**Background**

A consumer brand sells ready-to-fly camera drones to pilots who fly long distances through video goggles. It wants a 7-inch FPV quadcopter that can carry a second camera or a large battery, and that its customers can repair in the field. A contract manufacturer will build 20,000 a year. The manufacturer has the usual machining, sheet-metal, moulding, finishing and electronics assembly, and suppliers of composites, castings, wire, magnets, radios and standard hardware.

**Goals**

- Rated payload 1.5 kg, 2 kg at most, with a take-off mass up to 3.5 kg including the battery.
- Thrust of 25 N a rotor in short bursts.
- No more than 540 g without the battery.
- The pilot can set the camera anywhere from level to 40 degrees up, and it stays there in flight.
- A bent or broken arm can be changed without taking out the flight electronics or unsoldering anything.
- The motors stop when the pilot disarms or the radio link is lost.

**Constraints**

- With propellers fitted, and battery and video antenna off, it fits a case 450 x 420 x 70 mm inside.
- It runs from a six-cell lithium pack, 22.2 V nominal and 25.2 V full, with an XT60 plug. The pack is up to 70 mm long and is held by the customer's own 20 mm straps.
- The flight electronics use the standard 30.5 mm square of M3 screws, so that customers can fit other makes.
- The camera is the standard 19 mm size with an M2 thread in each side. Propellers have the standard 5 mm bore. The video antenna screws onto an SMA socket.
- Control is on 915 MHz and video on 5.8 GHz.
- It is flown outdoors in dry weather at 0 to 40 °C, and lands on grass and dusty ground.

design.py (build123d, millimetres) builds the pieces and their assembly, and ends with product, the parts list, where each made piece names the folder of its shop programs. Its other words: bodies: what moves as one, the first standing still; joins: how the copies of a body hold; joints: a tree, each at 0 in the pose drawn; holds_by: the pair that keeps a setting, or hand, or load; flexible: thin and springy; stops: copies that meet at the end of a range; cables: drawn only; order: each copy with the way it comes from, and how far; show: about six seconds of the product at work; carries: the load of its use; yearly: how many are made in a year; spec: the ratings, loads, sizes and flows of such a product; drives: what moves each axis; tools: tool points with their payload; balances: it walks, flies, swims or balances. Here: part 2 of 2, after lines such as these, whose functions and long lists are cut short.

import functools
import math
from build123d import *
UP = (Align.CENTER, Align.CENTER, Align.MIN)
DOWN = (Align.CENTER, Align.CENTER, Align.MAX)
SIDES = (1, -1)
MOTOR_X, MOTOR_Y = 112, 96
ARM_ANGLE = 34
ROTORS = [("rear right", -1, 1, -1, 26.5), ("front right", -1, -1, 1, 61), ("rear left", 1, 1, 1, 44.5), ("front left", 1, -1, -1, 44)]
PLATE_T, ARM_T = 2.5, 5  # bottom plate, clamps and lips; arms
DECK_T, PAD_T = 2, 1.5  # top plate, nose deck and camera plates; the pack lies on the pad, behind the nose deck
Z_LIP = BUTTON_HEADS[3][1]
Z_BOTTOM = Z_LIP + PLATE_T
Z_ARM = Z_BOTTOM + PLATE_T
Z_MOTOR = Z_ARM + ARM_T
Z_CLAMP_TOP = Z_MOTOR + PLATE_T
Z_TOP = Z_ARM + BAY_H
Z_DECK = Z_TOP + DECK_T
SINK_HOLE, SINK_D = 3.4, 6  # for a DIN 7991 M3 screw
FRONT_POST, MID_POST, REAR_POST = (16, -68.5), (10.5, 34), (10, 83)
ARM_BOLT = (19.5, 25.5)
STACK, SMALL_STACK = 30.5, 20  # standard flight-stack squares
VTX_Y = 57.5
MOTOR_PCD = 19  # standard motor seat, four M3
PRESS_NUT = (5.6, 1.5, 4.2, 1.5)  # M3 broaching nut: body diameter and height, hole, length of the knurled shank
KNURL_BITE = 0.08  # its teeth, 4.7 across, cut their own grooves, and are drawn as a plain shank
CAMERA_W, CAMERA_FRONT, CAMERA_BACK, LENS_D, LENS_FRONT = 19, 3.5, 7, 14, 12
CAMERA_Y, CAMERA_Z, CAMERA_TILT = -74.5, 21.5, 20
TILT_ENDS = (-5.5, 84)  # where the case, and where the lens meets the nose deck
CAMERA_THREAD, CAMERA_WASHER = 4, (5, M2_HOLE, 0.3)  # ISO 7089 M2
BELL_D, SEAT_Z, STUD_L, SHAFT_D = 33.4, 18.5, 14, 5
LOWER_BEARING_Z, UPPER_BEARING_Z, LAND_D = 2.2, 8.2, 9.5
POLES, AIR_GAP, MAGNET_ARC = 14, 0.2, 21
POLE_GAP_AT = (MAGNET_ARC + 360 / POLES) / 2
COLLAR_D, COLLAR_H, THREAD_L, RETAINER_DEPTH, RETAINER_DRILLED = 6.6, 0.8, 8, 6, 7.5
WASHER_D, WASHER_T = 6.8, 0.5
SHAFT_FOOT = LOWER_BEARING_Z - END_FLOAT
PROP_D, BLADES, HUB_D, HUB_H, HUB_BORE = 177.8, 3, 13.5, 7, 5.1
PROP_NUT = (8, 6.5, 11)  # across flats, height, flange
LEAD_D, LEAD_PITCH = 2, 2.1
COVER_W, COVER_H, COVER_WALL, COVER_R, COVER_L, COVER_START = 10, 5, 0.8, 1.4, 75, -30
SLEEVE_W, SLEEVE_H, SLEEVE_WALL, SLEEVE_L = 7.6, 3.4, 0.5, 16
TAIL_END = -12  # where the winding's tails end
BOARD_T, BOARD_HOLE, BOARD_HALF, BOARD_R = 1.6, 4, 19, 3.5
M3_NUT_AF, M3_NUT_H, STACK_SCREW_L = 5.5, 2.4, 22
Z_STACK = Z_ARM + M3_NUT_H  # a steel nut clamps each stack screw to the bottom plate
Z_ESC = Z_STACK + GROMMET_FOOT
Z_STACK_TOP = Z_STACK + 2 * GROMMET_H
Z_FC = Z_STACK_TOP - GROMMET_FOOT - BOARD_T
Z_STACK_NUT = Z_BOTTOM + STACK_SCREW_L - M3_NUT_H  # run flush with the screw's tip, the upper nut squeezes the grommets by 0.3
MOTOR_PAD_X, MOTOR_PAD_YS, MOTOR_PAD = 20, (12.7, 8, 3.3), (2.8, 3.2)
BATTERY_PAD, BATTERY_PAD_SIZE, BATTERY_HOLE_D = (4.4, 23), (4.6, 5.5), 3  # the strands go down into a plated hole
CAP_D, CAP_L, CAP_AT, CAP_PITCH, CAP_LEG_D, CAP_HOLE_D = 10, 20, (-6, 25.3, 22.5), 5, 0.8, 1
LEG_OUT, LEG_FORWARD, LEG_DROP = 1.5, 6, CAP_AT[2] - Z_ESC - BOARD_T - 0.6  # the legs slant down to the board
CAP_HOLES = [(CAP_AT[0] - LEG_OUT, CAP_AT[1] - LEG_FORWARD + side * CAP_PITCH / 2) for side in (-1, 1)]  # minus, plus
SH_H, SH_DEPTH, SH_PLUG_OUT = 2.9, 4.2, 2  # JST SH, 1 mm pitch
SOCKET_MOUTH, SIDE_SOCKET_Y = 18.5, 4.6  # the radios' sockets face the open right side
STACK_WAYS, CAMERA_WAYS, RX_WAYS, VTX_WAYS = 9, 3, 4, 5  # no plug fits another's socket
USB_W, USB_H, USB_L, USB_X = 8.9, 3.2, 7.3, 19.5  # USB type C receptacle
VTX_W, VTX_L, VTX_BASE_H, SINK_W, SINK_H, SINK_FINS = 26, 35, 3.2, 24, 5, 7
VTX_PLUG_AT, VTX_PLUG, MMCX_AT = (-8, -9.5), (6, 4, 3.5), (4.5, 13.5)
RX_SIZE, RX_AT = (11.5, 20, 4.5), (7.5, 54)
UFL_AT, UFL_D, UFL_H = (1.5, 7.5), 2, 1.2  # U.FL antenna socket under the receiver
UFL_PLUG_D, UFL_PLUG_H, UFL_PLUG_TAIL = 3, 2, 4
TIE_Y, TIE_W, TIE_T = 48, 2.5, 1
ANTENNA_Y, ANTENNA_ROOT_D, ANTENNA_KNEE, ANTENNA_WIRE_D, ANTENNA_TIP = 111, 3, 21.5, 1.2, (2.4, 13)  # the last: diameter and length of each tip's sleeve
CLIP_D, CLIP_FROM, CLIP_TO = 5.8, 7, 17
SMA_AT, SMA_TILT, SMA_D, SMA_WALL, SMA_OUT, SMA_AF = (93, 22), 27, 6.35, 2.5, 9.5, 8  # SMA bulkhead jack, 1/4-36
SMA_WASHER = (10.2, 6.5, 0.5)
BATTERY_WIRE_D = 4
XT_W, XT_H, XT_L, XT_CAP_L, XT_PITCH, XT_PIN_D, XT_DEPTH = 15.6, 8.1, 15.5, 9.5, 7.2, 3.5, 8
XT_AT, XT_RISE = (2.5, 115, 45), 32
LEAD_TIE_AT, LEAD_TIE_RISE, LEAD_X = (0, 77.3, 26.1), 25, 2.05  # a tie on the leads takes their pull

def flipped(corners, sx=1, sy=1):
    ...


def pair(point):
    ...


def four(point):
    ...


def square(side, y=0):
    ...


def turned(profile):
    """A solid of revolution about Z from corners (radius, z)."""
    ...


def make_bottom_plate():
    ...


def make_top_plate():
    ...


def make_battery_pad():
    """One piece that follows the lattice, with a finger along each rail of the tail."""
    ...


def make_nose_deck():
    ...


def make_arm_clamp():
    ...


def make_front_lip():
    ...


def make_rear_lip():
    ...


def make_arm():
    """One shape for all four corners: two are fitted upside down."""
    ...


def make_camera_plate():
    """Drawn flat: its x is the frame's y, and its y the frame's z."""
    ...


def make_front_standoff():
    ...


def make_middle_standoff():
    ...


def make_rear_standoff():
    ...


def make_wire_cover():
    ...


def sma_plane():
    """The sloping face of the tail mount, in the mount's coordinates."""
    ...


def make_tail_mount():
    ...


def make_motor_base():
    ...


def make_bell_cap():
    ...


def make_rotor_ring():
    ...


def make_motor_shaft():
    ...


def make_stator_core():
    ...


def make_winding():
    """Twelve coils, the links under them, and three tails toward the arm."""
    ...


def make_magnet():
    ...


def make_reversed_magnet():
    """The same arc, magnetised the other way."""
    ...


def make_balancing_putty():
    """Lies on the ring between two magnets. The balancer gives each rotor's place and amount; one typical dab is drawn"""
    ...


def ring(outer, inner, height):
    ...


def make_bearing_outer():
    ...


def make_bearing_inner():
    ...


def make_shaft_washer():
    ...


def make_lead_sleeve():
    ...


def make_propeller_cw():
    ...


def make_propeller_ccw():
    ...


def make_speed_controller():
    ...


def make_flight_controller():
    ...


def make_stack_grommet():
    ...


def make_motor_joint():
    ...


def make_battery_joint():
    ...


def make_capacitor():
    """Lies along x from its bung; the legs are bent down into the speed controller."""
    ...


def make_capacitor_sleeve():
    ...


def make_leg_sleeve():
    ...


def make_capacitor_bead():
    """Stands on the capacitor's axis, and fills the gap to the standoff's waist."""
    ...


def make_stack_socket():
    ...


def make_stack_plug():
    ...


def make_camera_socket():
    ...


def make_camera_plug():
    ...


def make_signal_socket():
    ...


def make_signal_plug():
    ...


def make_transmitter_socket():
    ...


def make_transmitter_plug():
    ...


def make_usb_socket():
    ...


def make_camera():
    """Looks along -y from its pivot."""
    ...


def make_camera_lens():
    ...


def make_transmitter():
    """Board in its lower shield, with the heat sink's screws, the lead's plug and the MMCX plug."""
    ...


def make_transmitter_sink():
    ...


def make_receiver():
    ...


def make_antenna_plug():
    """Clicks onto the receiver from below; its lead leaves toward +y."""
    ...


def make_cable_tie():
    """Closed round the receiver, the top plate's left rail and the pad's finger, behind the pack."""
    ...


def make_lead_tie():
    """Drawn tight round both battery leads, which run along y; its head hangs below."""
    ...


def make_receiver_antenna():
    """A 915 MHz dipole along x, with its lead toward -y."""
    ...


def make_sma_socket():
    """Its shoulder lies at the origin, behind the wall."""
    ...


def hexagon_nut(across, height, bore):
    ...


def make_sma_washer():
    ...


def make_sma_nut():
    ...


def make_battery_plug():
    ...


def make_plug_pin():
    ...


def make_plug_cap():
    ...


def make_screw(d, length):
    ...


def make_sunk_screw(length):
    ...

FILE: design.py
def make_camera_washer():
    return ring(*CAMERA_WASHER)


def make_press_nut():
    body, height, shank, length = PRESS_NUT
    with BuildPart() as nut:
        Cylinder(body / 2, height, align=UP)
        Cylinder((shank + KNURL_BITE) / 2, length, align=DOWN)
        chamfer(nut.edges().sort_by(Axis.Z)[0], 0.2)
        Hole(1.5)
    return nut.part


def make_stack_nut():
    return hexagon_nut(M3_NUT_AF, M3_NUT_H, 3)


def make_base_nut():
    return make_stack_nut()


def make_propeller_nut():
    across, height, flange = PROP_NUT
    with BuildPart() as nut:
        add(hexagon_nut(across, height - 1.6, SHAFT_D))
        add(turned([(SHAFT_D / 2, 0), (flange / 2, 0), (flange / 2, 0.8), (across / 2 - 0.2, 1.6), (across / 2 - 0.2, height - 0.6),
                    (across / 2 - 0.8, height), (SHAFT_D / 2, height)]))
    return nut.part


# ---------------------------------------------------------------- places
OVER = Rot(X=180)
SEATS = [Pos(sx * MOTOR_X, sy * MOTOR_Y, Z_MOTOR) * Rot(Z=sy * (ARM_ANGLE if sx > 0 else 180 - ARM_ANGLE)) for _, sx, sy, _, _ in ROTORS]
ARMS = [seat * (Pos(Z=-ARM_T) if sx * sy > 0 else OVER) for seat, (_, sx, sy, _, _) in zip(SEATS, ROTORS)]
BELLS = [Pos(sx * MOTOR_X, sy * MOTOR_Y, Z_MOTOR) * Rot(Z=blade) for _, sx, sy, _, blade in ROTORS]
BEARING_ZS = (LOWER_BEARING_Z, UPPER_BEARING_Z)
CAMERA = Pos(0, CAMERA_Y, CAMERA_Z) * Rot(X=-CAMERA_TILT)
CAMERA_SEATS = [CAMERA * Pos(X=side * (CAMERA_W / 2 + DECK_T)) * Rot(Y=90 * side) for side in SIDES]
MOUNT = Pos(0, REAR_POST[1], Z_ARM)
SMA = MOUNT * sma_plane().location
XT60 = Pos(XT_AT) * Rot(X=XT_RISE - 90)
LEAD_TIE = Pos(LEAD_TIE_AT) * Rot(X=LEAD_TIE_RISE)
VTX = Pos(0, VTX_Y, Z_ARM)
RECEIVER = Pos(*RX_AT, Z_TOP)
ANTENNA_PLUG = RECEIVER * Pos(*UFL_AT, -RX_SIZE[2])
LEG_SLEEVES = [Pos(x, y, CAP_AT[2] - LEG_DROP) * Rot(X=-math.degrees(math.atan2(LEG_FORWARD, LEG_DROP))) * Pos(Z=0.7) for x, y in CAP_HOLES]
STACK_SOCKETS = [Pos(0, -SOCKET_MOUTH, Z_ESC + BOARD_T), Pos(0, -SOCKET_MOUTH, Z_FC) * Rot(Y=180)]
CAMERA_SOCKET = Pos(0, -SOCKET_MOUTH, Z_FC + BOARD_T)
RX_SOCKET, VTX_SOCKET = [Pos(-SOCKET_MOUTH, side * SIDE_SOCKET_Y, Z_FC + BOARD_T) * Rot(Z=-90) for side in SIDES]

if __name__ == "__main__":
    arm, clamp, cheek, cover = make_arm(), make_arm_clamp(), make_camera_plate(), make_wire_cover()
    front_post, mid_post, rear_post = make_front_standoff(), make_middle_standoff(), make_rear_standoff()
    base, cap, rotor_ring, shaft = make_motor_base(), make_bell_cap(), make_rotor_ring(), make_motor_shaft()
    core, winding, magnet, sleeve = make_stator_core(), make_winding(), make_magnet(), make_lead_sleeve()
    outer_ring, inner_ring, washer = make_bearing_outer(), make_bearing_inner(), make_shaft_washer()
    grommet, motor_joint, battery_joint = make_stack_grommet(), make_motor_joint(), make_battery_joint()
    stack_socket, stack_plug, pin, leg_sleeve = make_stack_socket(), make_stack_plug(), make_plug_pin(), make_leg_sleeve()
    press_nut, stack_nut, base_nut, prop_nut = make_press_nut(), make_stack_nut(), make_base_nut(), make_propeller_nut()
    reversed_magnet, putty = make_reversed_magnet(), make_balancing_putty()
    assembly = Compound(children=[
        Pos(Z=Z_BOTTOM) * make_bottom_plate(),  # Bottom plate-1
        *[place * arm for place in ARMS],  # Arm
        *[Pos(Z=Z_MOTOR) * Rot(Z=turn) * clamp for turn in (0, 180)],  # Arm clamp
        *[Pos(*at, Z_CLAMP_TOP) * press_nut for at in four(ARM_BOLT)],  # Press nut
        Pos(Z=Z_LIP) * make_front_lip(),  # Front lip-1
        Pos(Z=Z_LIP) * make_rear_lip(),  # Rear lip-1
        *[Pos(*at, Z_ARM) * front_post for at in pair(FRONT_POST)],  # Front standoff
        *[Pos(*at, Z_CLAMP_TOP) * mid_post for at in four(MID_POST)],  # Middle standoff
        *[Pos(*at, Z_ARM) * rear_post for at in pair(REAR_POST)],  # Rear standoff
        *[Plane.YZ.offset(x).location * cheek for x in (CAMERA_W / 2, -CAMERA_W / 2 - DECK_T)],  # Camera plate
        Pos(Z=Z_TOP) * make_top_plate(),  # Top plate-1
        Pos(Z=Z_DECK) * make_battery_pad(),  # Battery pad-1
        Pos(Z=Z_DECK) * make_nose_deck(),  # Nose deck-1
        MOUNT * make_tail_mount(),  # Tail mount-1
        *[seat * Pos(COVER_START - COVER_L, 0, COVER_H / 2) * cover for seat in SEATS],  # Wire cover
        *[seat * Pos(COVER_START, 0, SLEEVE_H / 2) * sleeve for seat in SEATS],  # Lead sleeve
        *[seat * base for seat in SEATS],  # Motor base
        *[seat * core for seat in SEATS],  # Stator core
        *[seat * winding for seat in SEATS],  # Winding
        *[seat * Pos(Z=z) * outer_ring for seat in SEATS for z in BEARING_ZS],  # Bearing outer ring
        *[seat * Pos(Z=z) * inner_ring for seat in SEATS for z in BEARING_ZS],  # Bearing inner ring
        *[bell * cap for bell in BELLS],  # Bell cap
        *[bell * rotor_ring for bell in BELLS],  # Rotor ring
        *[bell * Rot(Z=360 * k / POLES) * magnet for bell in BELLS for k in range(0, POLES, 2)],  # Magnet
        *[bell * Rot(Z=360 * k / POLES) * reversed_magnet for bell in BELLS for k in range(1, POLES, 2)],  # Reversed magnet
        *[bell * Rot(Z=POLE_GAP_AT) * putty for bell in BELLS],  # Balancing putty
        *[bell * shaft for bell in BELLS],  # Motor shaft
        *[bell * Pos(Z=SHAFT_FOOT - WASHER_T) * washer for bell in BELLS],  # Shaft washer
        *[bell * Pos(Z=SHAFT_FOOT - WASHER_T) * OVER * make_screw(3, 5) for bell in BELLS],  # Shaft screw
        *[bell * Pos(Z=SEAT_Z) * make_propeller_cw() for bell, rotor in zip(BELLS, ROTORS) if rotor[3] < 0],  # Propeller CW
        *[bell * Pos(Z=SEAT_Z) * make_propeller_ccw() for bell, rotor in zip(BELLS, ROTORS) if rotor[3] > 0],  # Propeller CCW
        *[bell * Pos(Z=SEAT_Z + HUB_H) * prop_nut for bell in BELLS],  # Propeller nut
        Pos(Z=Z_ESC) * make_speed_controller(),  # Speed controller-1
        Pos(Z=Z_FC) * make_flight_controller(),  # Flight controller-1
        *[Pos(*at, Z_ARM) * base_nut for at in square(STACK)],  # Base nut
        *[Pos(*at, Z_STACK) * grommet for at in square(STACK)],  # Stack grommet
        *[Pos(*at, Z_STACK_TOP) * OVER * grommet for at in square(STACK)],  # Stack grommet
        *[Pos(*at, Z_STACK_NUT) * stack_nut for at in square(STACK)],  # Stack nut
        *[Pos(sx * MOTOR_PAD_X, sy * y, Z_ESC + BOARD_T) * motor_joint for _, sx, sy, _, _ in ROTORS for y in MOTOR_PAD_YS],  # Motor lead joint
        *[Pos(*at, Z_ESC + BOARD_T) * battery_joint for at in pair(BATTERY_PAD)],  # Battery lead joint
        Pos(CAP_AT) * make_capacitor(),  # Capacitor-1
        Pos(CAP_AT) * make_capacitor_sleeve(),  # Capacitor sleeve-1
        *[place * leg_sleeve for place in LEG_SLEEVES],  # Leg sleeve
        Pos(MID_POST[0], *CAP_AT[1:]) * make_capacitor_bead(),  # Capacitor bead-1
        *[place * stack_socket for place in STACK_SOCKETS],  # Stack socket
        *[place * stack_plug for place in STACK_SOCKETS],  # Stack plug
        CAMERA_SOCKET * make_camera_socket(),  # Camera socket-1
        CAMERA_SOCKET * make_camera_plug(),  # Camera plug-1
        RX_SOCKET * make_signal_socket(),  # Signal socket-1
        RX_SOCKET * make_signal_plug(),  # Signal plug-1
        VTX_SOCKET * make_transmitter_socket(),  # Transmitter socket-1
        VTX_SOCKET * make_transmitter_plug(),  # Transmitter plug-1
        Pos(USB_X, 0, Z_FC + BOARD_T + USB_H / 2) * make_usb_socket(),  # USB socket-1
        CAMERA * make_camera(),  # Camera-1
        CAMERA * make_camera_lens(),  # Camera lens-1
        VTX * make_transmitter(),  # Video transmitter-1
        VTX * make_transmitter_sink(),  # Transmitter heat sink-1
        RECEIVER * make_receiver(),  # Receiver-1
        ANTENNA_PLUG * make_antenna_plug(),  # Antenna plug-1
        Pos(0, TIE_Y, Z_TOP) * make_cable_tie(),  # Cable tie-1
        Pos(0, ANTENNA_Y, Z_ARM + CLIP_D / 2) * make_receiver_antenna(),  # Receiver antenna-1
        SMA * Pos(Z=-SMA_WALL) * make_sma_socket(),  # SMA socket-1
        SMA * make_sma_washer(),  # SMA washer-1
        SMA * Pos(Z=SMA_WASHER[2]) * make_sma_nut(),  # SMA nut-1
        XT60 * make_battery_plug(),  # Battery plug-1
        *[XT60 * Pos(*at, XT_CAP_L - 4) * pin for at in pair((XT_PITCH / 2, 0))],  # Plug pin
        XT60 * make_plug_cap(),  # Plug cap-1
        LEAD_TIE * make_lead_tie(),  # Lead tie-1
        *[seat * Rot(Z=45 + 90 * k) * Pos(MOTOR_PCD / 2, 0, -ARM_T) * OVER * make_screw(3, 8) for seat in SEATS for k in range(4)],  # Motor screw
        *[Pos(*at, Z_BOTTOM) * OVER * make_screw(3, 12) for at in four(ARM_BOLT)],  # Outer arm screw
        *[Pos(*at, Z_BOTTOM) * OVER * make_screw(3, 16) for at in four(MID_POST)],  # Inner arm screw
        *[Pos(*at, Z_LIP) * OVER * make_screw(3, 10) for at in pair(FRONT_POST) + pair(REAR_POST)],  # Lip screw
        *[Pos(*at, Z_BOTTOM) * OVER * make_screw(3, STACK_SCREW_L) for at in square(STACK)],  # Stack screw
        *[Pos(*at, Z_DECK) * make_sunk_screw(8) for at in pair(MID_POST) + pair(REAR_POST)],  # Top screw
        *[Pos(*at, Z_DECK + DECK_T) * make_sunk_screw(8) for at in pair(FRONT_POST)],  # Top screw
        *[Pos(*at, Z_DECK + DECK_T) * make_sunk_screw(10) for at in four(MID_POST)[2:]],  # Deck screw
        *[place * make_camera_washer() for place in CAMERA_SEATS],  # Camera washer
        *[place * Pos(Z=CAMERA_WASHER[2]) * make_screw(2, 5) for place in CAMERA_SEATS],  # Camera screw
        *[Pos(*at, Z_BOTTOM) * OVER * make_screw(2, 5) for at in square(SMALL_STACK, VTX_Y)],  # Transmitter screw
    ])


# ---------------------------------------------------------------- product
def copies(name, *numbers):
    return [f"{name}-{n}" for n in numbers]


def each(name, count):
    return copies(name, *range(1, count + 1))


def share(name, motor, count):
    """The copies of a piece that belong to motor 1, 2, 3 or 4."""
    return copies(name, *range((motor - 1) * count + 1, motor * count + 1))


def point(place, *xyz):
    return list((place * Pos(*xyz)).position)


def way(place, *xyz):
    return list((place * Pos(*xyz)).position - place.position)


def put(names, direction=None, travel=40, **more):
    step = {"put": [names] if isinstance(names, str) else names, **more}
    return {**step, "from": list(direction), "travel": travel} if direction else step


def thread(male, d, pitch, start, end):
    return {"male": male, "d": d, "pitch": pitch, "from": list(start), "to": list(end)}


def cable(d, finish, *stations):
    """Stations are (point, direction) on the frame, or (body, point, direction)."""
    return {"d": d, "finish": finish, "through": [[*(s[:1] if len(s) > 2 else ["frame"]), list(s[-2]), list(s[-1])] for s in stations]}


def course(points, first=None, last=None):
    """Stations through points, each with the direction of the arc through it and its neighbours."""
    spots = [Vector(p) for p in points]
    legs = [b - a for a, b in zip(spots, spots[1:])]
    ways = [first or legs[0], *[a / a.length ** 2 + b / b.length ** 2 for a, b in zip(legs, legs[1:])], last or legs[-1]]
    return [(spot, Vector(heading).normalized()) for spot, heading in zip(spots, ways)]


def ribbon(d, colours, stations):
    """Wires side by side: 1 apart at the plug, and touching from there on."""
    def wire(k):
        aside = k - (len(colours) - 1) / 2
        return [(spot + Vector(0, 0, 1).cross(heading).normalized() * aside * (d + 0.06 if n else 1), heading) for n, (spot, heading) in enumerate(stations)]

    return [cable(d, colour + " plastic", *wire(k)) for k, colour in enumerate(colours)]


# From the clamp's inner edge, round the inside of the grommet and out to the pad; the rear left arm's, from its outer lead on.
LEAD_WAYS = [([(13.4, 24.3, 15.7), (11.6, 19.3, 16.1), (11.3, 15, 16.5), (13, 10.7, 16.5), (16.2, 8.6, 15.6)], 1),
             ([(11.5, 25.3, 16), (9.6, 19.6, 16.8), (9.1, 14, 16.6), (10.2, 7.8, 16), (15, 3.8, 14.9)], 2),
             ([(9.5, 26.5, 15.4), (9.5, 21.5, 14.3), (9.6, 16.2, 14.3), (11.2, 11.9, 14.3), (15.4, 10.2, 14.3)], 0)]


def motor_lead(motor, k):
    _, sx, sy, _, _ = ROTORS[motor]
    (inside, pad), v = LEAD_WAYS[k], (k - 1) * LEAD_PITCH
    on_arm_at = [(TAIL_END, v, 1.7), (COVER_START + 2, v, 1.85), (COVER_START - 12, v, 2.1), (COVER_START - COVER_L + 8, v, 2.8),
                 (COVER_START - COVER_L, v, 3.15), (-110, v - 0.3, 3.85), (-116, v - 0.7, 4.1)]
    joint = (MOTOR_PAD_X - 0.5, MOTOR_PAD_YS[pad] - 0.7 * (pad == 0), Z_ESC + BOARD_T + 2)
    return cable(LEAD_D, "black rubber", *course([*[point(SEATS[motor], u, w * sx * sy, z) for u, w, z in on_arm_at], *flipped([*inside, joint], sx, sy)]))


def battery_lead(side, finish):
    """Under the capacitor, through the notch of the clamp, over the transmitter and up through the tail."""
    low = [(*BATTERY_PAD, Z_ESC + BOARD_T + 2.2), (4.1, 27, 15.3), (3.4, 33, 17.3), (2.4, 44, 19.6), (LEAD_X, 60, 21.4)]
    rise = way(XT60, 0, 0, 1)
    stations = course([*flipped(low, side), point(LEAD_TIE, side * LEAD_X, 0, 0)], last=way(LEAD_TIE, 0, 1, 0))
    return cable(BATTERY_WIRE_D, finish, *stations, *[(point(XT60, side * XT_PITCH / 2, 0, z), rise) for z in (0, XT_CAP_L - 4)])


def plug_end(socket, x=0):
    return point(socket, x, -SH_PLUG_OUT, SH_H / 2), way(socket, 0, -1, 0)


def stack_wire(k, colour):
    """A loop toward the nose, long enough to lift the flight controller off its screws."""
    x, y, low, high = k - (STACK_WAYS - 1) / 2, -SOCKET_MOUTH - SH_PLUG_OUT, Z_ESC + BOARD_T + SH_H / 2, Z_FC - SH_H / 2
    r, turn = (high - low) / 2, y - 7
    return cable(0.9, colour + " plastic", ((x, y, low), (0, -1, 0)), ((x, turn, low), (0, -1, 0)), ((x, turn - r, low + r), (0, 0, 1)),
                 ((x, turn, high), (0, 1, 0)), ((x, y, high), (0, 1, 0)))


def camera_wire(x, colour):
    """Hangs slack in the nose, long enough for the camera's whole tilt."""
    return cable(0.9, colour + " plastic", plug_end(CAMERA_SOCKET, x), ((x + 3, -34, 23.5), (0, -1, -0.1)), ((x + 2, -50, Z_ARM + 2), (0, -1, 0)),
                 ("camera", point(CAMERA, x, CAMERA_BACK + 1, 3), way(CAMERA, 0, -1, 0)))


def receiver_lead():
    """Along the right side, between the capacitor and the standoff, and across under the top plate."""
    start, out = plug_end(RX_SOCKET)
    return course([start, (-24.3, 9, 22.9), (-21.9, 17.3, 23.8), (-15.8, 24.8, 26), (-7.4, 30.5, 26.7), (3, 37.5, 27.2),
                   point(RECEIVER, -1, -RX_SIZE[1] / 2, -RX_SIZE[2] / 2)], out, (0, 1, 0))


def transmitter_lead():
    """Under the receiver's lead, and outside the standoff."""
    start, out = plug_end(VTX_SOCKET)
    return course([start, (-24.8, 0.1, 21.4), (-23.4, 9, 19.7), (-21.6, 23, 19.3), (-16.6, 35.4, 19), (-9.9, 41.8, 17.6),
                   point(VTX, VTX_PLUG_AT[0], VTX_PLUG_AT[1] - VTX_PLUG[1] / 2, VTX_BASE_H + SINK_H + VTX_PLUG[2] / 2)], out, (0, 1, 0))


MOTORS = (1, 2, 3, 4)
PROPELLERS = ["Propeller CW-1", "Propeller CCW-1", "Propeller CCW-2", "Propeller CW-2"]
FC_SOCKETS = ["Camera socket-1", "Signal socket-1", "Transmitter socket-1", "USB socket-1"]
ABOVE, BELOW, FRONT, RIGHT = (0, 0, 1), (0, 0, -1), (0, -1, 0), (-1, 0, 0)
PLATE = {"material": "carbon fibre", "finish": "black plastic"}
POST = {"material": "aluminium 6061-T6", "finish": "grey anodised"}
SMOKE = {"material": "PA6-GF30", "finish": "#4a474d plastic"}
STATOR = "wound stator 2807, 12 slots, 1300 KV, 25.2 V, 20 A, 52 A peak, with 18 AWG leads"
CAMERA_UNIT = "FPV camera 19 mm, 1500 TVL, 165 degrees, 5 V 0.6 W, with brass M2 inserts"
VTX_UNIT = "video transmitter 5.8 GHz 3 W, 12 V, with heat sink"
XT60_UNIT = "XT60H male plug 60 A with cap"
LOCK = " with thread lock"  # medium strength, where the thread is metal on metal
PATCH = " with nylon patch"  # dry, so that it can't crack the camera's case, and it bears being undone
TIE = {"bought": "cable tie 2.5 x 100, nylon, 80 N", "material": "pa66", "finish": "black plastic", "grams": 0.3, "flexible": True}
CAPACITOR = "electrolytic capacitor 1000 uF 35 V low ESR, 10 x 20"


def screw(size):
    return {"bought": "ISO7380 " + size + LOCK, "finish": "blackened steel"}


def sunk_screw(length):
    return {"bought": f"countersunk socket screw DIN 7991 M3x{length}{LOCK}", "material": "steel", "finish": "blackened steel",
            "threads": [thread(True, 3, 0.5, (0, 0, 1.5 - SINK_D / 2), (0, 0, -length))]}


def small_screw(length):
    return {"bought": f"button head screw M2x{length}{PATCH}", "material": "steel", "finish": "blackened steel",
            "threads": [thread(True, 2, 0.4, (0, 0, 0), (0, 0, -length))]}


def magnet_piece(pole):
    return {"bought": f"arc magnet N52H 7 x 5.5 x 1.2, {pole} pole inward", "material": "neodymium", "finish": "nickel", "grams": 0.34}


def magnets(m):
    return share("Magnet", m, POLES // 2) + share("Reversed magnet", m, POLES // 2)


def connector(name, ways):
    white = {"material": "PA6", "finish": "white plastic", "grams": 0.025 * ways}
    return {f"{name} socket": {"bought": f"JST SH socket SM{ways:02d}B-SRSS-TB, {ways} ways", **white},
            f"{name} plug": {"bought": f"JST SH plug SHR-{ways:02d}V-S-B, {ways} ways", **white}}


def motor_steps(m):
    """Each magnet is pushed home between two teeth of the cap. The cured rotor is then balanced to G6.3, 0.07 g mm."""
    lower, upper = zip(share("Bearing outer ring", m, 2), share("Bearing inner ring", m, 2))
    return [{"group": f"rotor {m}", "steps": [put(f"Bell cap-{m}"), put(f"Motor shaft-{m}", BELOW), put(f"Rotor ring-{m}", BELOW),
                                              *[put(share(name, m, POLES // 2), BELOW) for name in ("Magnet", "Reversed magnet")],
                                              put(f"Balancing putty-{m}", BELOW)]},
            {"group": f"motor {m}", "steps": [put(f"Motor base-{m}"), put(list(lower), BELOW), put(list(upper), ABOVE),
                                              put([f"Stator core-{m}", f"Winding-{m}"], ABOVE), put(f"@rotor {m}", ABOVE),
                                              put(f"Shaft washer-{m}", BELOW), put(f"Shaft screw-{m}", BELOW)]},
            put(f"@motor {m}", ABOVE), put(share("Motor screw", m, 4), BELOW),
            put(f"Lead sleeve-{m}", ABOVE), put(f"Wire cover-{m}", ABOVE)]  # slid over the loose leads first, then laid on the arm


product = {
    "name": "7-inch FPV quadcopter",
    "yearly": 20000,
    "pieces": {
        "Bottom plate": {"folder": "bottom_plate", **PLATE},
        "Arm": {"folder": "arm", **PLATE},
        "Arm clamp": {"folder": "arm_clamp", **PLATE},
        "Front lip": {"folder": "front_lip", **PLATE},
        "Rear lip": {"folder": "rear_lip", **PLATE},
        "Camera plate": {"folder": "camera_plate", **PLATE},
        "Top plate": {"folder": "top_plate", **PLATE},
        "Nose deck": {"folder": "nose_deck", **PLATE},
        "Battery pad": {"folder": "battery_pad", "material": "rubber", "finish": "black rubber"},
        "Front standoff": {"folder": "front_standoff", **POST},
        "Middle standoff": {"folder": "middle_standoff", **POST},
        "Rear standoff": {"folder": "rear_standoff", **POST},
        "Tail mount": {"folder": "tail_mount", "material": "TPU", "finish": "black plastic"},
        "Wire cover": {"folder": "wire_cover", "material": "PC", "finish": "#a9a5c0 clear plastic"},
        "Motor base": {"folder": "motor_base", "material": "aluminium 7075-T6", "finish": "black anodised"},
        "Bell cap": {"folder": "bell_cap", "material": "aluminium 7075-T6", "finish": "black anodised"},
        "Rotor ring": {"folder": "rotor_ring", "material": "mild steel S235", "finish": "black paint"},
        "Motor shaft": {"folder": "motor_shaft", "material": "stainless steel 420", "finish": "stainless steel",
                        "threads": [thread(True, SHAFT_D, 0.8, (0, 0, SEAT_Z + STUD_L), (0, 0, SEAT_Z + STUD_L - THREAD_L))]},
        "Propeller CW": {"folder": "propeller_cw", **SMOKE},
        "Propeller CCW": {"folder": "propeller_ccw", **SMOKE},
        "Speed controller": {"folder": "speed_controller", "material": "FR4", "finish": "black plastic"},
        "Flight controller": {"folder": "flight_controller", "material": "FR4", "finish": "black plastic"},
        "Stack grommet": {"folder": "stack_grommet", "material": "silicone", "finish": "#e0621a rubber"},
        "Stator core": {"bought": STATOR, "material": "silicon steel", "finish": "dark grey steel", "grams": 14},
        "Winding": {"bought": STATOR, "material": "copper", "finish": "copper", "grams": 14},
        "Magnet": magnet_piece("north"), "Reversed magnet": magnet_piece("south"),
        "Balancing putty": {"bought": "epoxy balancing putty, one dab", "material": "epoxy", "finish": "blue plastic", "grams": 0.01},
        "Bearing outer ring": {"bought": "BEARING 685"},
        "Bearing inner ring": {"bought": "BEARING 685"},
        "Shaft washer": {"bought": "brass shim washer 3.2 x 6.8 x 0.5", "material": "brass", "finish": "brass"},
        "Lead sleeve": {"bought": "heat-shrink sleeve 6 mm, 16 long", "material": "polyolefin", "finish": "black rubber", "grams": 0.2, "flexible": True},
        "Motor lead joint": {"bought": "solder SAC305, joint of an 18 AWG lead", "material": "tin", "finish": "tin", "grams": 0.12},
        "Battery lead joint": {"bought": "solder SAC305, joint of a 12 AWG lead", "material": "tin", "finish": "tin", "grams": 0.4},
        "Capacitor": {"bought": CAPACITOR, "material": "aluminium", "finish": "aluminium", "grams": 2.6},
        "Capacitor sleeve": {"bought": CAPACITOR, "material": "PET", "finish": "black plastic", "grams": 0.2},
        "Capacitor bead": {"bought": "neutral-cure silicone adhesive, one bead", "material": "silicone", "finish": "black rubber", "grams": 0.1},
        "Leg sleeve": {"bought": "heat-shrink sleeve 1.5 mm, 9.5 long", "material": "polyolefin", "finish": "black rubber", "grams": 0.01, "flexible": True},
        **connector("Stack", STACK_WAYS), **connector("Camera", CAMERA_WAYS), **connector("Signal", RX_WAYS), **connector("Transmitter", VTX_WAYS),
        "USB socket": {"bought": "USB-C receptacle, 16 pins", "material": "stainless steel", "finish": "stainless steel", "grams": 0.8},
        "Camera": {"bought": CAMERA_UNIT, "material": "ABS", "finish": "black plastic", "grams": 8,
                   "threads": [thread(False, 2, 0.4, (s * CAMERA_W / 2, 0, 0), (s * (CAMERA_W / 2 - CAMERA_THREAD), 0, 0)) for s in SIDES]},
        "Camera lens": {"bought": CAMERA_UNIT, "material": "glass", "finish": "#15151a plastic"},
        "Video transmitter": {"bought": VTX_UNIT, "material": "aluminium", "finish": "grey anodised", "grams": 11,
                              "threads": [thread(False, 2, 0.4, (*at, 0), (*at, VTX_BASE_H - 0.2)) for at in square(SMALL_STACK)]},
        "Transmitter heat sink": {"bought": VTX_UNIT, "material": "aluminium", "finish": "#8e1420 paint", "grams": 9},
        "Receiver": {"bought": "ExpressLRS receiver 915 MHz, 5 V, in heat-shrink", "material": "FR4", "finish": "#8d8a86 plastic", "grams": 1.5},
        "Receiver antenna": {"bought": "T dipole antenna 915 MHz with U.FL lead", "material": "TPU", "finish": "black plastic", "grams": 3.5},
        "Antenna plug": {"bought": "U.FL plug for 1.13 mm coaxial lead", "material": "brass", "finish": "gold", "grams": 0.05},
        "Cable tie": TIE, "Lead tie": TIE,
        "SMA socket": {"bought": "SMA bulkhead jack on an MMCX lead", "material": "brass", "finish": "gold", "grams": 3.5,
                       "threads": [thread(True, SMA_D, 25.4 / 36, (0, 0, 0), (0, 0, SMA_WALL + SMA_OUT))]},
        "SMA washer": {"bought": "SMA toothed lock washer 6.5 x 10.2 x 0.5", "material": "brass", "finish": "gold", "grams": 0.2},
        "SMA nut": {"bought": "SMA panel nut 1/4-36", "material": "brass", "finish": "gold", "grams": 0.4,
                    "threads": [thread(False, SMA_D, 25.4 / 36, (0, 0, 0), (0, 0, 2))]},
        "Battery plug": {"bought": XT60_UNIT, "material": "PA6", "finish": "#f2b233 plastic", "grams": 1.5},
        "Plug pin": {"bought": XT60_UNIT, "material": "brass", "finish": "gold", "grams": 1.1},
        "Plug cap": {"bought": XT60_UNIT, "material": "PA6", "finish": "#4a4a4c plastic", "grams": 0.7},
        "Press nut": {"bought": "knurled broaching nut M3 for laminate and aluminium, hole 4.2", "material": "steel", "finish": "blackened steel",
                      "threads": [thread(False, 3, 0.5, (0, 0, -PRESS_NUT[3]), (0, 0, PRESS_NUT[1]))]},
        "Base nut": {"bought": "ISO4032 M3", "finish": "blackened steel"},
        "Stack nut": {"bought": "nylon nut M3, DIN 934", "material": "PA6", "finish": "black plastic", "threads": [thread(False, 3, 0.5, (0, 0, 0), (0, 0, M3_NUT_H))]},
        "Propeller nut": {"bought": "flange lock nut M5 with nylon insert", "material": "steel", "finish": "blackened steel", "grams": 1.8,
                          "threads": [thread(False, SHAFT_D, 0.8, (0, 0, 0), (0, 0, PROP_NUT[1]))]},
        "Shaft screw": screw("M3x5"), "Motor screw": screw("M3x8"), "Top screw": sunk_screw(8), "Deck screw": sunk_screw(10),
        "Lip screw": screw("M3x10"), "Outer arm screw": screw("M3x12"), "Inner arm screw": screw("M3x16"), "Transmitter screw": small_screw(5),
        "Stack screw": screw(f"M3x{STACK_SCREW_L}"),
        "Camera screw": small_screw(5), "Camera washer": {"bought": "ISO7089 M2", "finish": "blackened steel"},
    },
    "bodies": {
        "frame": ["Bottom plate-1"],
        **{f"{ROTORS[m - 1][0]} rotor": [*[f"{name}-{m}" for name in ("Motor shaft", "Bell cap", "Rotor ring", "Shaft washer", "Shaft screw", "Propeller nut")],
                                         PROPELLERS[m - 1], *magnets(m), f"Balancing putty-{m}", *share("Bearing inner ring", m, 2)] for m in MOTORS},
        "camera": ["Camera-1", "Camera lens-1", *each("Camera screw", 2), *each("Camera washer", 2)],
    },
    "joins": [
        *[[f"Press nut-{n}", f"Arm clamp-{(n + 1) // 2}", "press"] for n in (1, 2, 3, 4)],
        *[[ring_copy, f"Motor base-{m}", "press"] for m in MOTORS for ring_copy in share("Bearing outer ring", m, 2)],  # with retaining compound
        *[[f"{a}-{m}", f"{b}-{m}", how] for m in MOTORS for a, b, how in (
            ("Stator core", "Motor base", "glue"), ("Motor shaft", "Bell cap", "press"),
            ("Bell cap", "Rotor ring", "press"),  # pressed with retaining compound
            ("Wire cover", "Arm", "glue"))],  # double-sided tape
        *[[magnet_copy, f"Rotor ring-{m}", "glue"] for m in MOTORS for magnet_copy in [*magnets(m), f"Balancing putty-{m}"]],
        *[[name, "Speed controller-1", "solder"] for name in [*each("Motor lead joint", 12), *each("Battery lead joint", 2), "Capacitor-1", "Stack socket-1"]],
        *[[name, "Flight controller-1", "solder"] for name in ["Stack socket-2", *FC_SOCKETS]],
        *[[name, "Capacitor-1", "crimp"] for name in each("Leg sleeve", 2)],  # shrunk on
        # The plugs are held by their friction lock, and come out by hand
        *[[f"{kind} plug-{n}", f"{kind} socket-{n}", "press"] for kind, n in (("Stack", 1), ("Stack", 2), ("Camera", 1), ("Signal", 1), ("Transmitter", 1))],
        ["Antenna plug-1", "Receiver-1", "press"],
        *[[name, "Top plate-1", "glue"] for name in ("Battery pad-1", "Receiver-1")],  # self-adhesive sheet and tape
        ["Capacitor bead-1", "Capacitor sleeve-1", "glue"], ["Capacitor bead-1", "Middle standoff-1", "glue"],
        ["Cable tie-1", "Receiver-1", "tie"], ["Receiver antenna-1", "Tail mount-1", "snap"],
    ],

    "joints": [
        *[{"name": name, "type": "hinge", "on": "frame", "moves": f"{name} rotor", "at": [sx * MOTOR_X, sy * MOTOR_Y, Z_MOTOR + UPPER_BEARING_Z], "axis": [0, 0, 1]}
          for name, sx, sy, _, _ in ROTORS],
        {"name": "camera tilt", "type": "hinge", "on": "frame", "moves": "camera", "at": [0, CAMERA_Y, CAMERA_Z], "axis": [-1, 0, 0],
         "range": [end - CAMERA_TILT for end in TILT_ENDS], "holds_by": ["Camera-1", "Camera plate-1"]},  # slacken its two screws, set it, tighten them
    ],
    "stops": [{"joint": "camera tilt", "at": end - CAMERA_TILT, "between": ["Camera-1", "Nose deck-1"]} for end in TILT_ENDS],
    # 1300 KV is 7.3 mN m an ampere: 20 A rated, 52 A peak; 21,500 rpm with the propeller on.
    "drives": [{"joint": ROTORS[m - 1][0], "by": [f"Stator core-{m}", f"Rotor ring-{m}"], "rated": 0.146, "peak": 0.38, "speed": 21500 * 6, "brake": False} for m in MOTORS],
    "tools": [{"on": "Battery pad-1", "at": [0, 0, Z_DECK + PAD_T], "payload_kg": 1.5}],  # the pilot straps pack and load on; they and the straps are no part of it
    "balances": True,  # it flies
    # Rails
    #   VBAT  22.2 V (25.2 full) from the 6S pack: XT60, 12 AWG, to the speed controller's pads; clamped at 33 V, under its 40 V switches.
    #     The bridges chop, so the pack gives less than the windings take: 36 A in a hover at 3.5 kg, 44 A at rated torque, 208 A at full throttle.
    #   10 V on the speed controller, from VBAT, for the gate drivers; 3.3 V from that for their microcontrollers; 0.1 A in all.
    #   12 V 1 A and 5 V 1 A on the flight controller, from VBAT through the stack lead; 3.3 V 0.3 A from the 5 V. A plug's contact bears 1 A.
    # Loads
    #   Motors 1 to 4: one three-phase bridge each, three 18 AWG leads along the arm. No brakes or encoders: back-EMF is sensed.
    #     The 24 switches lose 5 W at 4 x 20 A, and 31 W cold or 46 W hot at 4 x 52 A, which warms the board 4 K a second.
    #   Stack lead: VBAT and ground on two wires each, the pack's current from the shunt, four motor signals.
    #   Camera: 5 V, ground, video, from the front socket. Receiver: 5 V, ground, two serial wires, from the rear socket on the right.
    #   Video transmitter: 12 V 0.85 A, two grounds, video, control, from the socket ahead of that. Gyro and barometer sit on the flight controller.
    #   Stop: the radio's disarm switch or a lost link stops all four bridges; pulling the XT60 isolates the aircraft.
    #   There is no fuse, which could cut the motors in flight. The flight controller reads the pack's volts and amperes, shows the charge used,
    #   and cuts the throttle back after 3 s above the plug's 60 A, by when the lead has warmed 60 K at most.
    #   It reads the speed controller's temperature over the motor signals, and eases the throttle back from 90 C, down to 36 A at 110 C.
    "cables": [
        *[motor_lead(motor, k) for motor in range(4) for k in range(3)],
        battery_lead(-1, "#d8322c rubber"), battery_lead(1, "black rubber"),
        *[stack_wire(k, colour) for k, colour in enumerate(("red", "red", "black", "black", "white", "yellow", "orange", "blue", "#7a3fa0"))],
        *[camera_wire(x, colour) for x, colour in zip((-1, 0, 1), ("red", "black", "yellow"))],
        *ribbon(0.8, ("yellow", "white", "black", "red"), receiver_lead()),
        *ribbon(0.8, ("yellow", "green", "black", "black", "red"), transmitter_lead()),
        cable(1.1, "black plastic", *course([point(ANTENNA_PLUG, 0, UFL_PLUG_TAIL, 0.7 - UFL_PLUG_H), (9, 70.5, 22), (7.5, 75, 17), (3, 77.5, 12), (0, 84, 9.6),
                                             (0, ANTENNA_Y - 9, Z_ARM + CLIP_D / 2)], (0, 1, 0), (0, 1, 0))),
        cable(1.4, "#b98565 plastic", (point(VTX, MMCX_AT[0], MMCX_AT[1] - 1.8, VTX_BASE_H + SINK_H + 1.6), (0, -1, 0)), ((0, 64.5, 16.3), (-1, 0, 0)),
              ((-4.5, 69.2, 16.3), (0, 1, 0)), (point(SMA, 0, 0, -SMA_WALL - 7), way(SMA, 0, 0, 1))),
    ],
    "order": [
        put("Bottom plate-1"),
        *[put(f"Arm-{m}", ABOVE) for m in MOTORS],
        *[step for n in (1, 2) for step in ({"group": f"clamp {n}", "steps": [put(f"Arm clamp-{n}"), put(share("Press nut", n, 2), ABOVE)]}, put(f"@clamp {n}", ABOVE))],
        put(each("Outer arm screw", 4), BELOW), put(each("Middle standoff", 4), ABOVE), put(each("Inner arm screw", 4), BELOW),
        put(["Front lip-1", "Rear lip-1"], BELOW), put(each("Front standoff", 2) + each("Rear standoff", 2), ABOVE), put(each("Lip screw", 4), BELOW),
        *[step for m in MOTORS for step in motor_steps(m)],
        put(each("Stack screw", 4), BELOW), put(each("Base nut", 4), ABOVE),
        {"group": "capacitor", "steps": [put(["Capacitor-1", "Capacitor sleeve-1"]), *[put(name, in_place="threaded") for name in each("Leg sleeve", 2)]]},
        {"group": "speed controller", "steps": [put("Speed controller-1"), put("Stack socket-1", ABOVE), put("Stack plug-1", FRONT),
                                                put(each("Battery lead joint", 2), ABOVE), put("@capacitor", ABOVE),
                                                put(copies("Stack grommet", 1, 2, 3, 4), ABOVE)]},
        put("@speed controller", ABOVE), put(each("Motor lead joint", 12), ABOVE), put("Capacitor bead-1", in_place="poured"),
        {"group": "flight controller", "steps": [put("Flight controller-1"), put(FC_SOCKETS, ABOVE), put("Stack socket-2", BELOW),
                                                 put(copies("Stack grommet", 5, 6, 7, 8), BELOW)]},
        put("@flight controller", ABOVE), put(each("Stack nut", 4), ABOVE), put("Stack plug-2", FRONT, 10),
        put(["Video transmitter-1", "Transmitter heat sink-1"], ABOVE), put(each("Transmitter screw", 4), BELOW), put("Transmitter plug-1", RIGHT),
        {"group": "tail", "steps": [put("Tail mount-1"), put("SMA socket-1", way(SMA, 0, 0, -1)), put("SMA washer-1", way(SMA, 0, 0, 1)),
                                    put("SMA nut-1", way(SMA, 0, 0, 1)), put("Receiver antenna-1", ABOVE)]},
        put("@tail", ABOVE), put(["Battery plug-1", "Plug cap-1", *each("Plug pin", 2)], ABOVE), put("Lead tie-1", in_place="tied"),
        {"group": "nose", "steps": [put(["Camera-1", "Camera lens-1"]),
                                    *[put(f"Camera {part}-{n}", (side, 0, 0)) for n, side in enumerate(SIDES, 1) for part in ("plate", "washer", "screw")]]},
        put("@nose", ABOVE), put("Camera plug-1", FRONT, 10),
        {"group": "top", "steps": [put("Top plate-1"), put("Receiver-1", BELOW), put("Battery pad-1", ABOVE), put("Cable tie-1", in_place="tied")]},
        put("@top", ABOVE), put("Nose deck-1", ABOVE), put(each("Top screw", 6) + each("Deck screw", 2), ABOVE),
        # The receiver's two leads are plugged through the open sides, so that the top plate comes and goes free.
        put("Signal plug-1", RIGHT), put("Antenna plug-1", path=[[0, 0, -2], [30, 0, 0]]),
        put(PROPELLERS, ABOVE), put(each("Propeller nut", 4), ABOVE),
    ],
    "show": [{"move": {"camera tilt": -20}, "seconds": 0.7}, {"move": {"camera tilt": 15}, "seconds": 0.8},
             {"move": {name: hand * 240 for name, _, _, hand, _ in ROTORS}, "seconds": 1.5},
             {"move": {name: hand * 2880 for name, _, _, hand, _ in ROTORS}, "seconds": 3, "steady": True}],
    "carries": [{"on": ["Battery pad-1"], "newtons": 20}],
    # Each motor gives 25 N in bursts and 8.6 N in a laden hover; the left arms are loaded like the right.
    "spec": {"grams": 540, "volts": 22.2, "loads": [{"on": f"Motor base-{m}", "newtons": 25, "way": [0, 0, 1]} for m in MOTORS[:2]]},
}
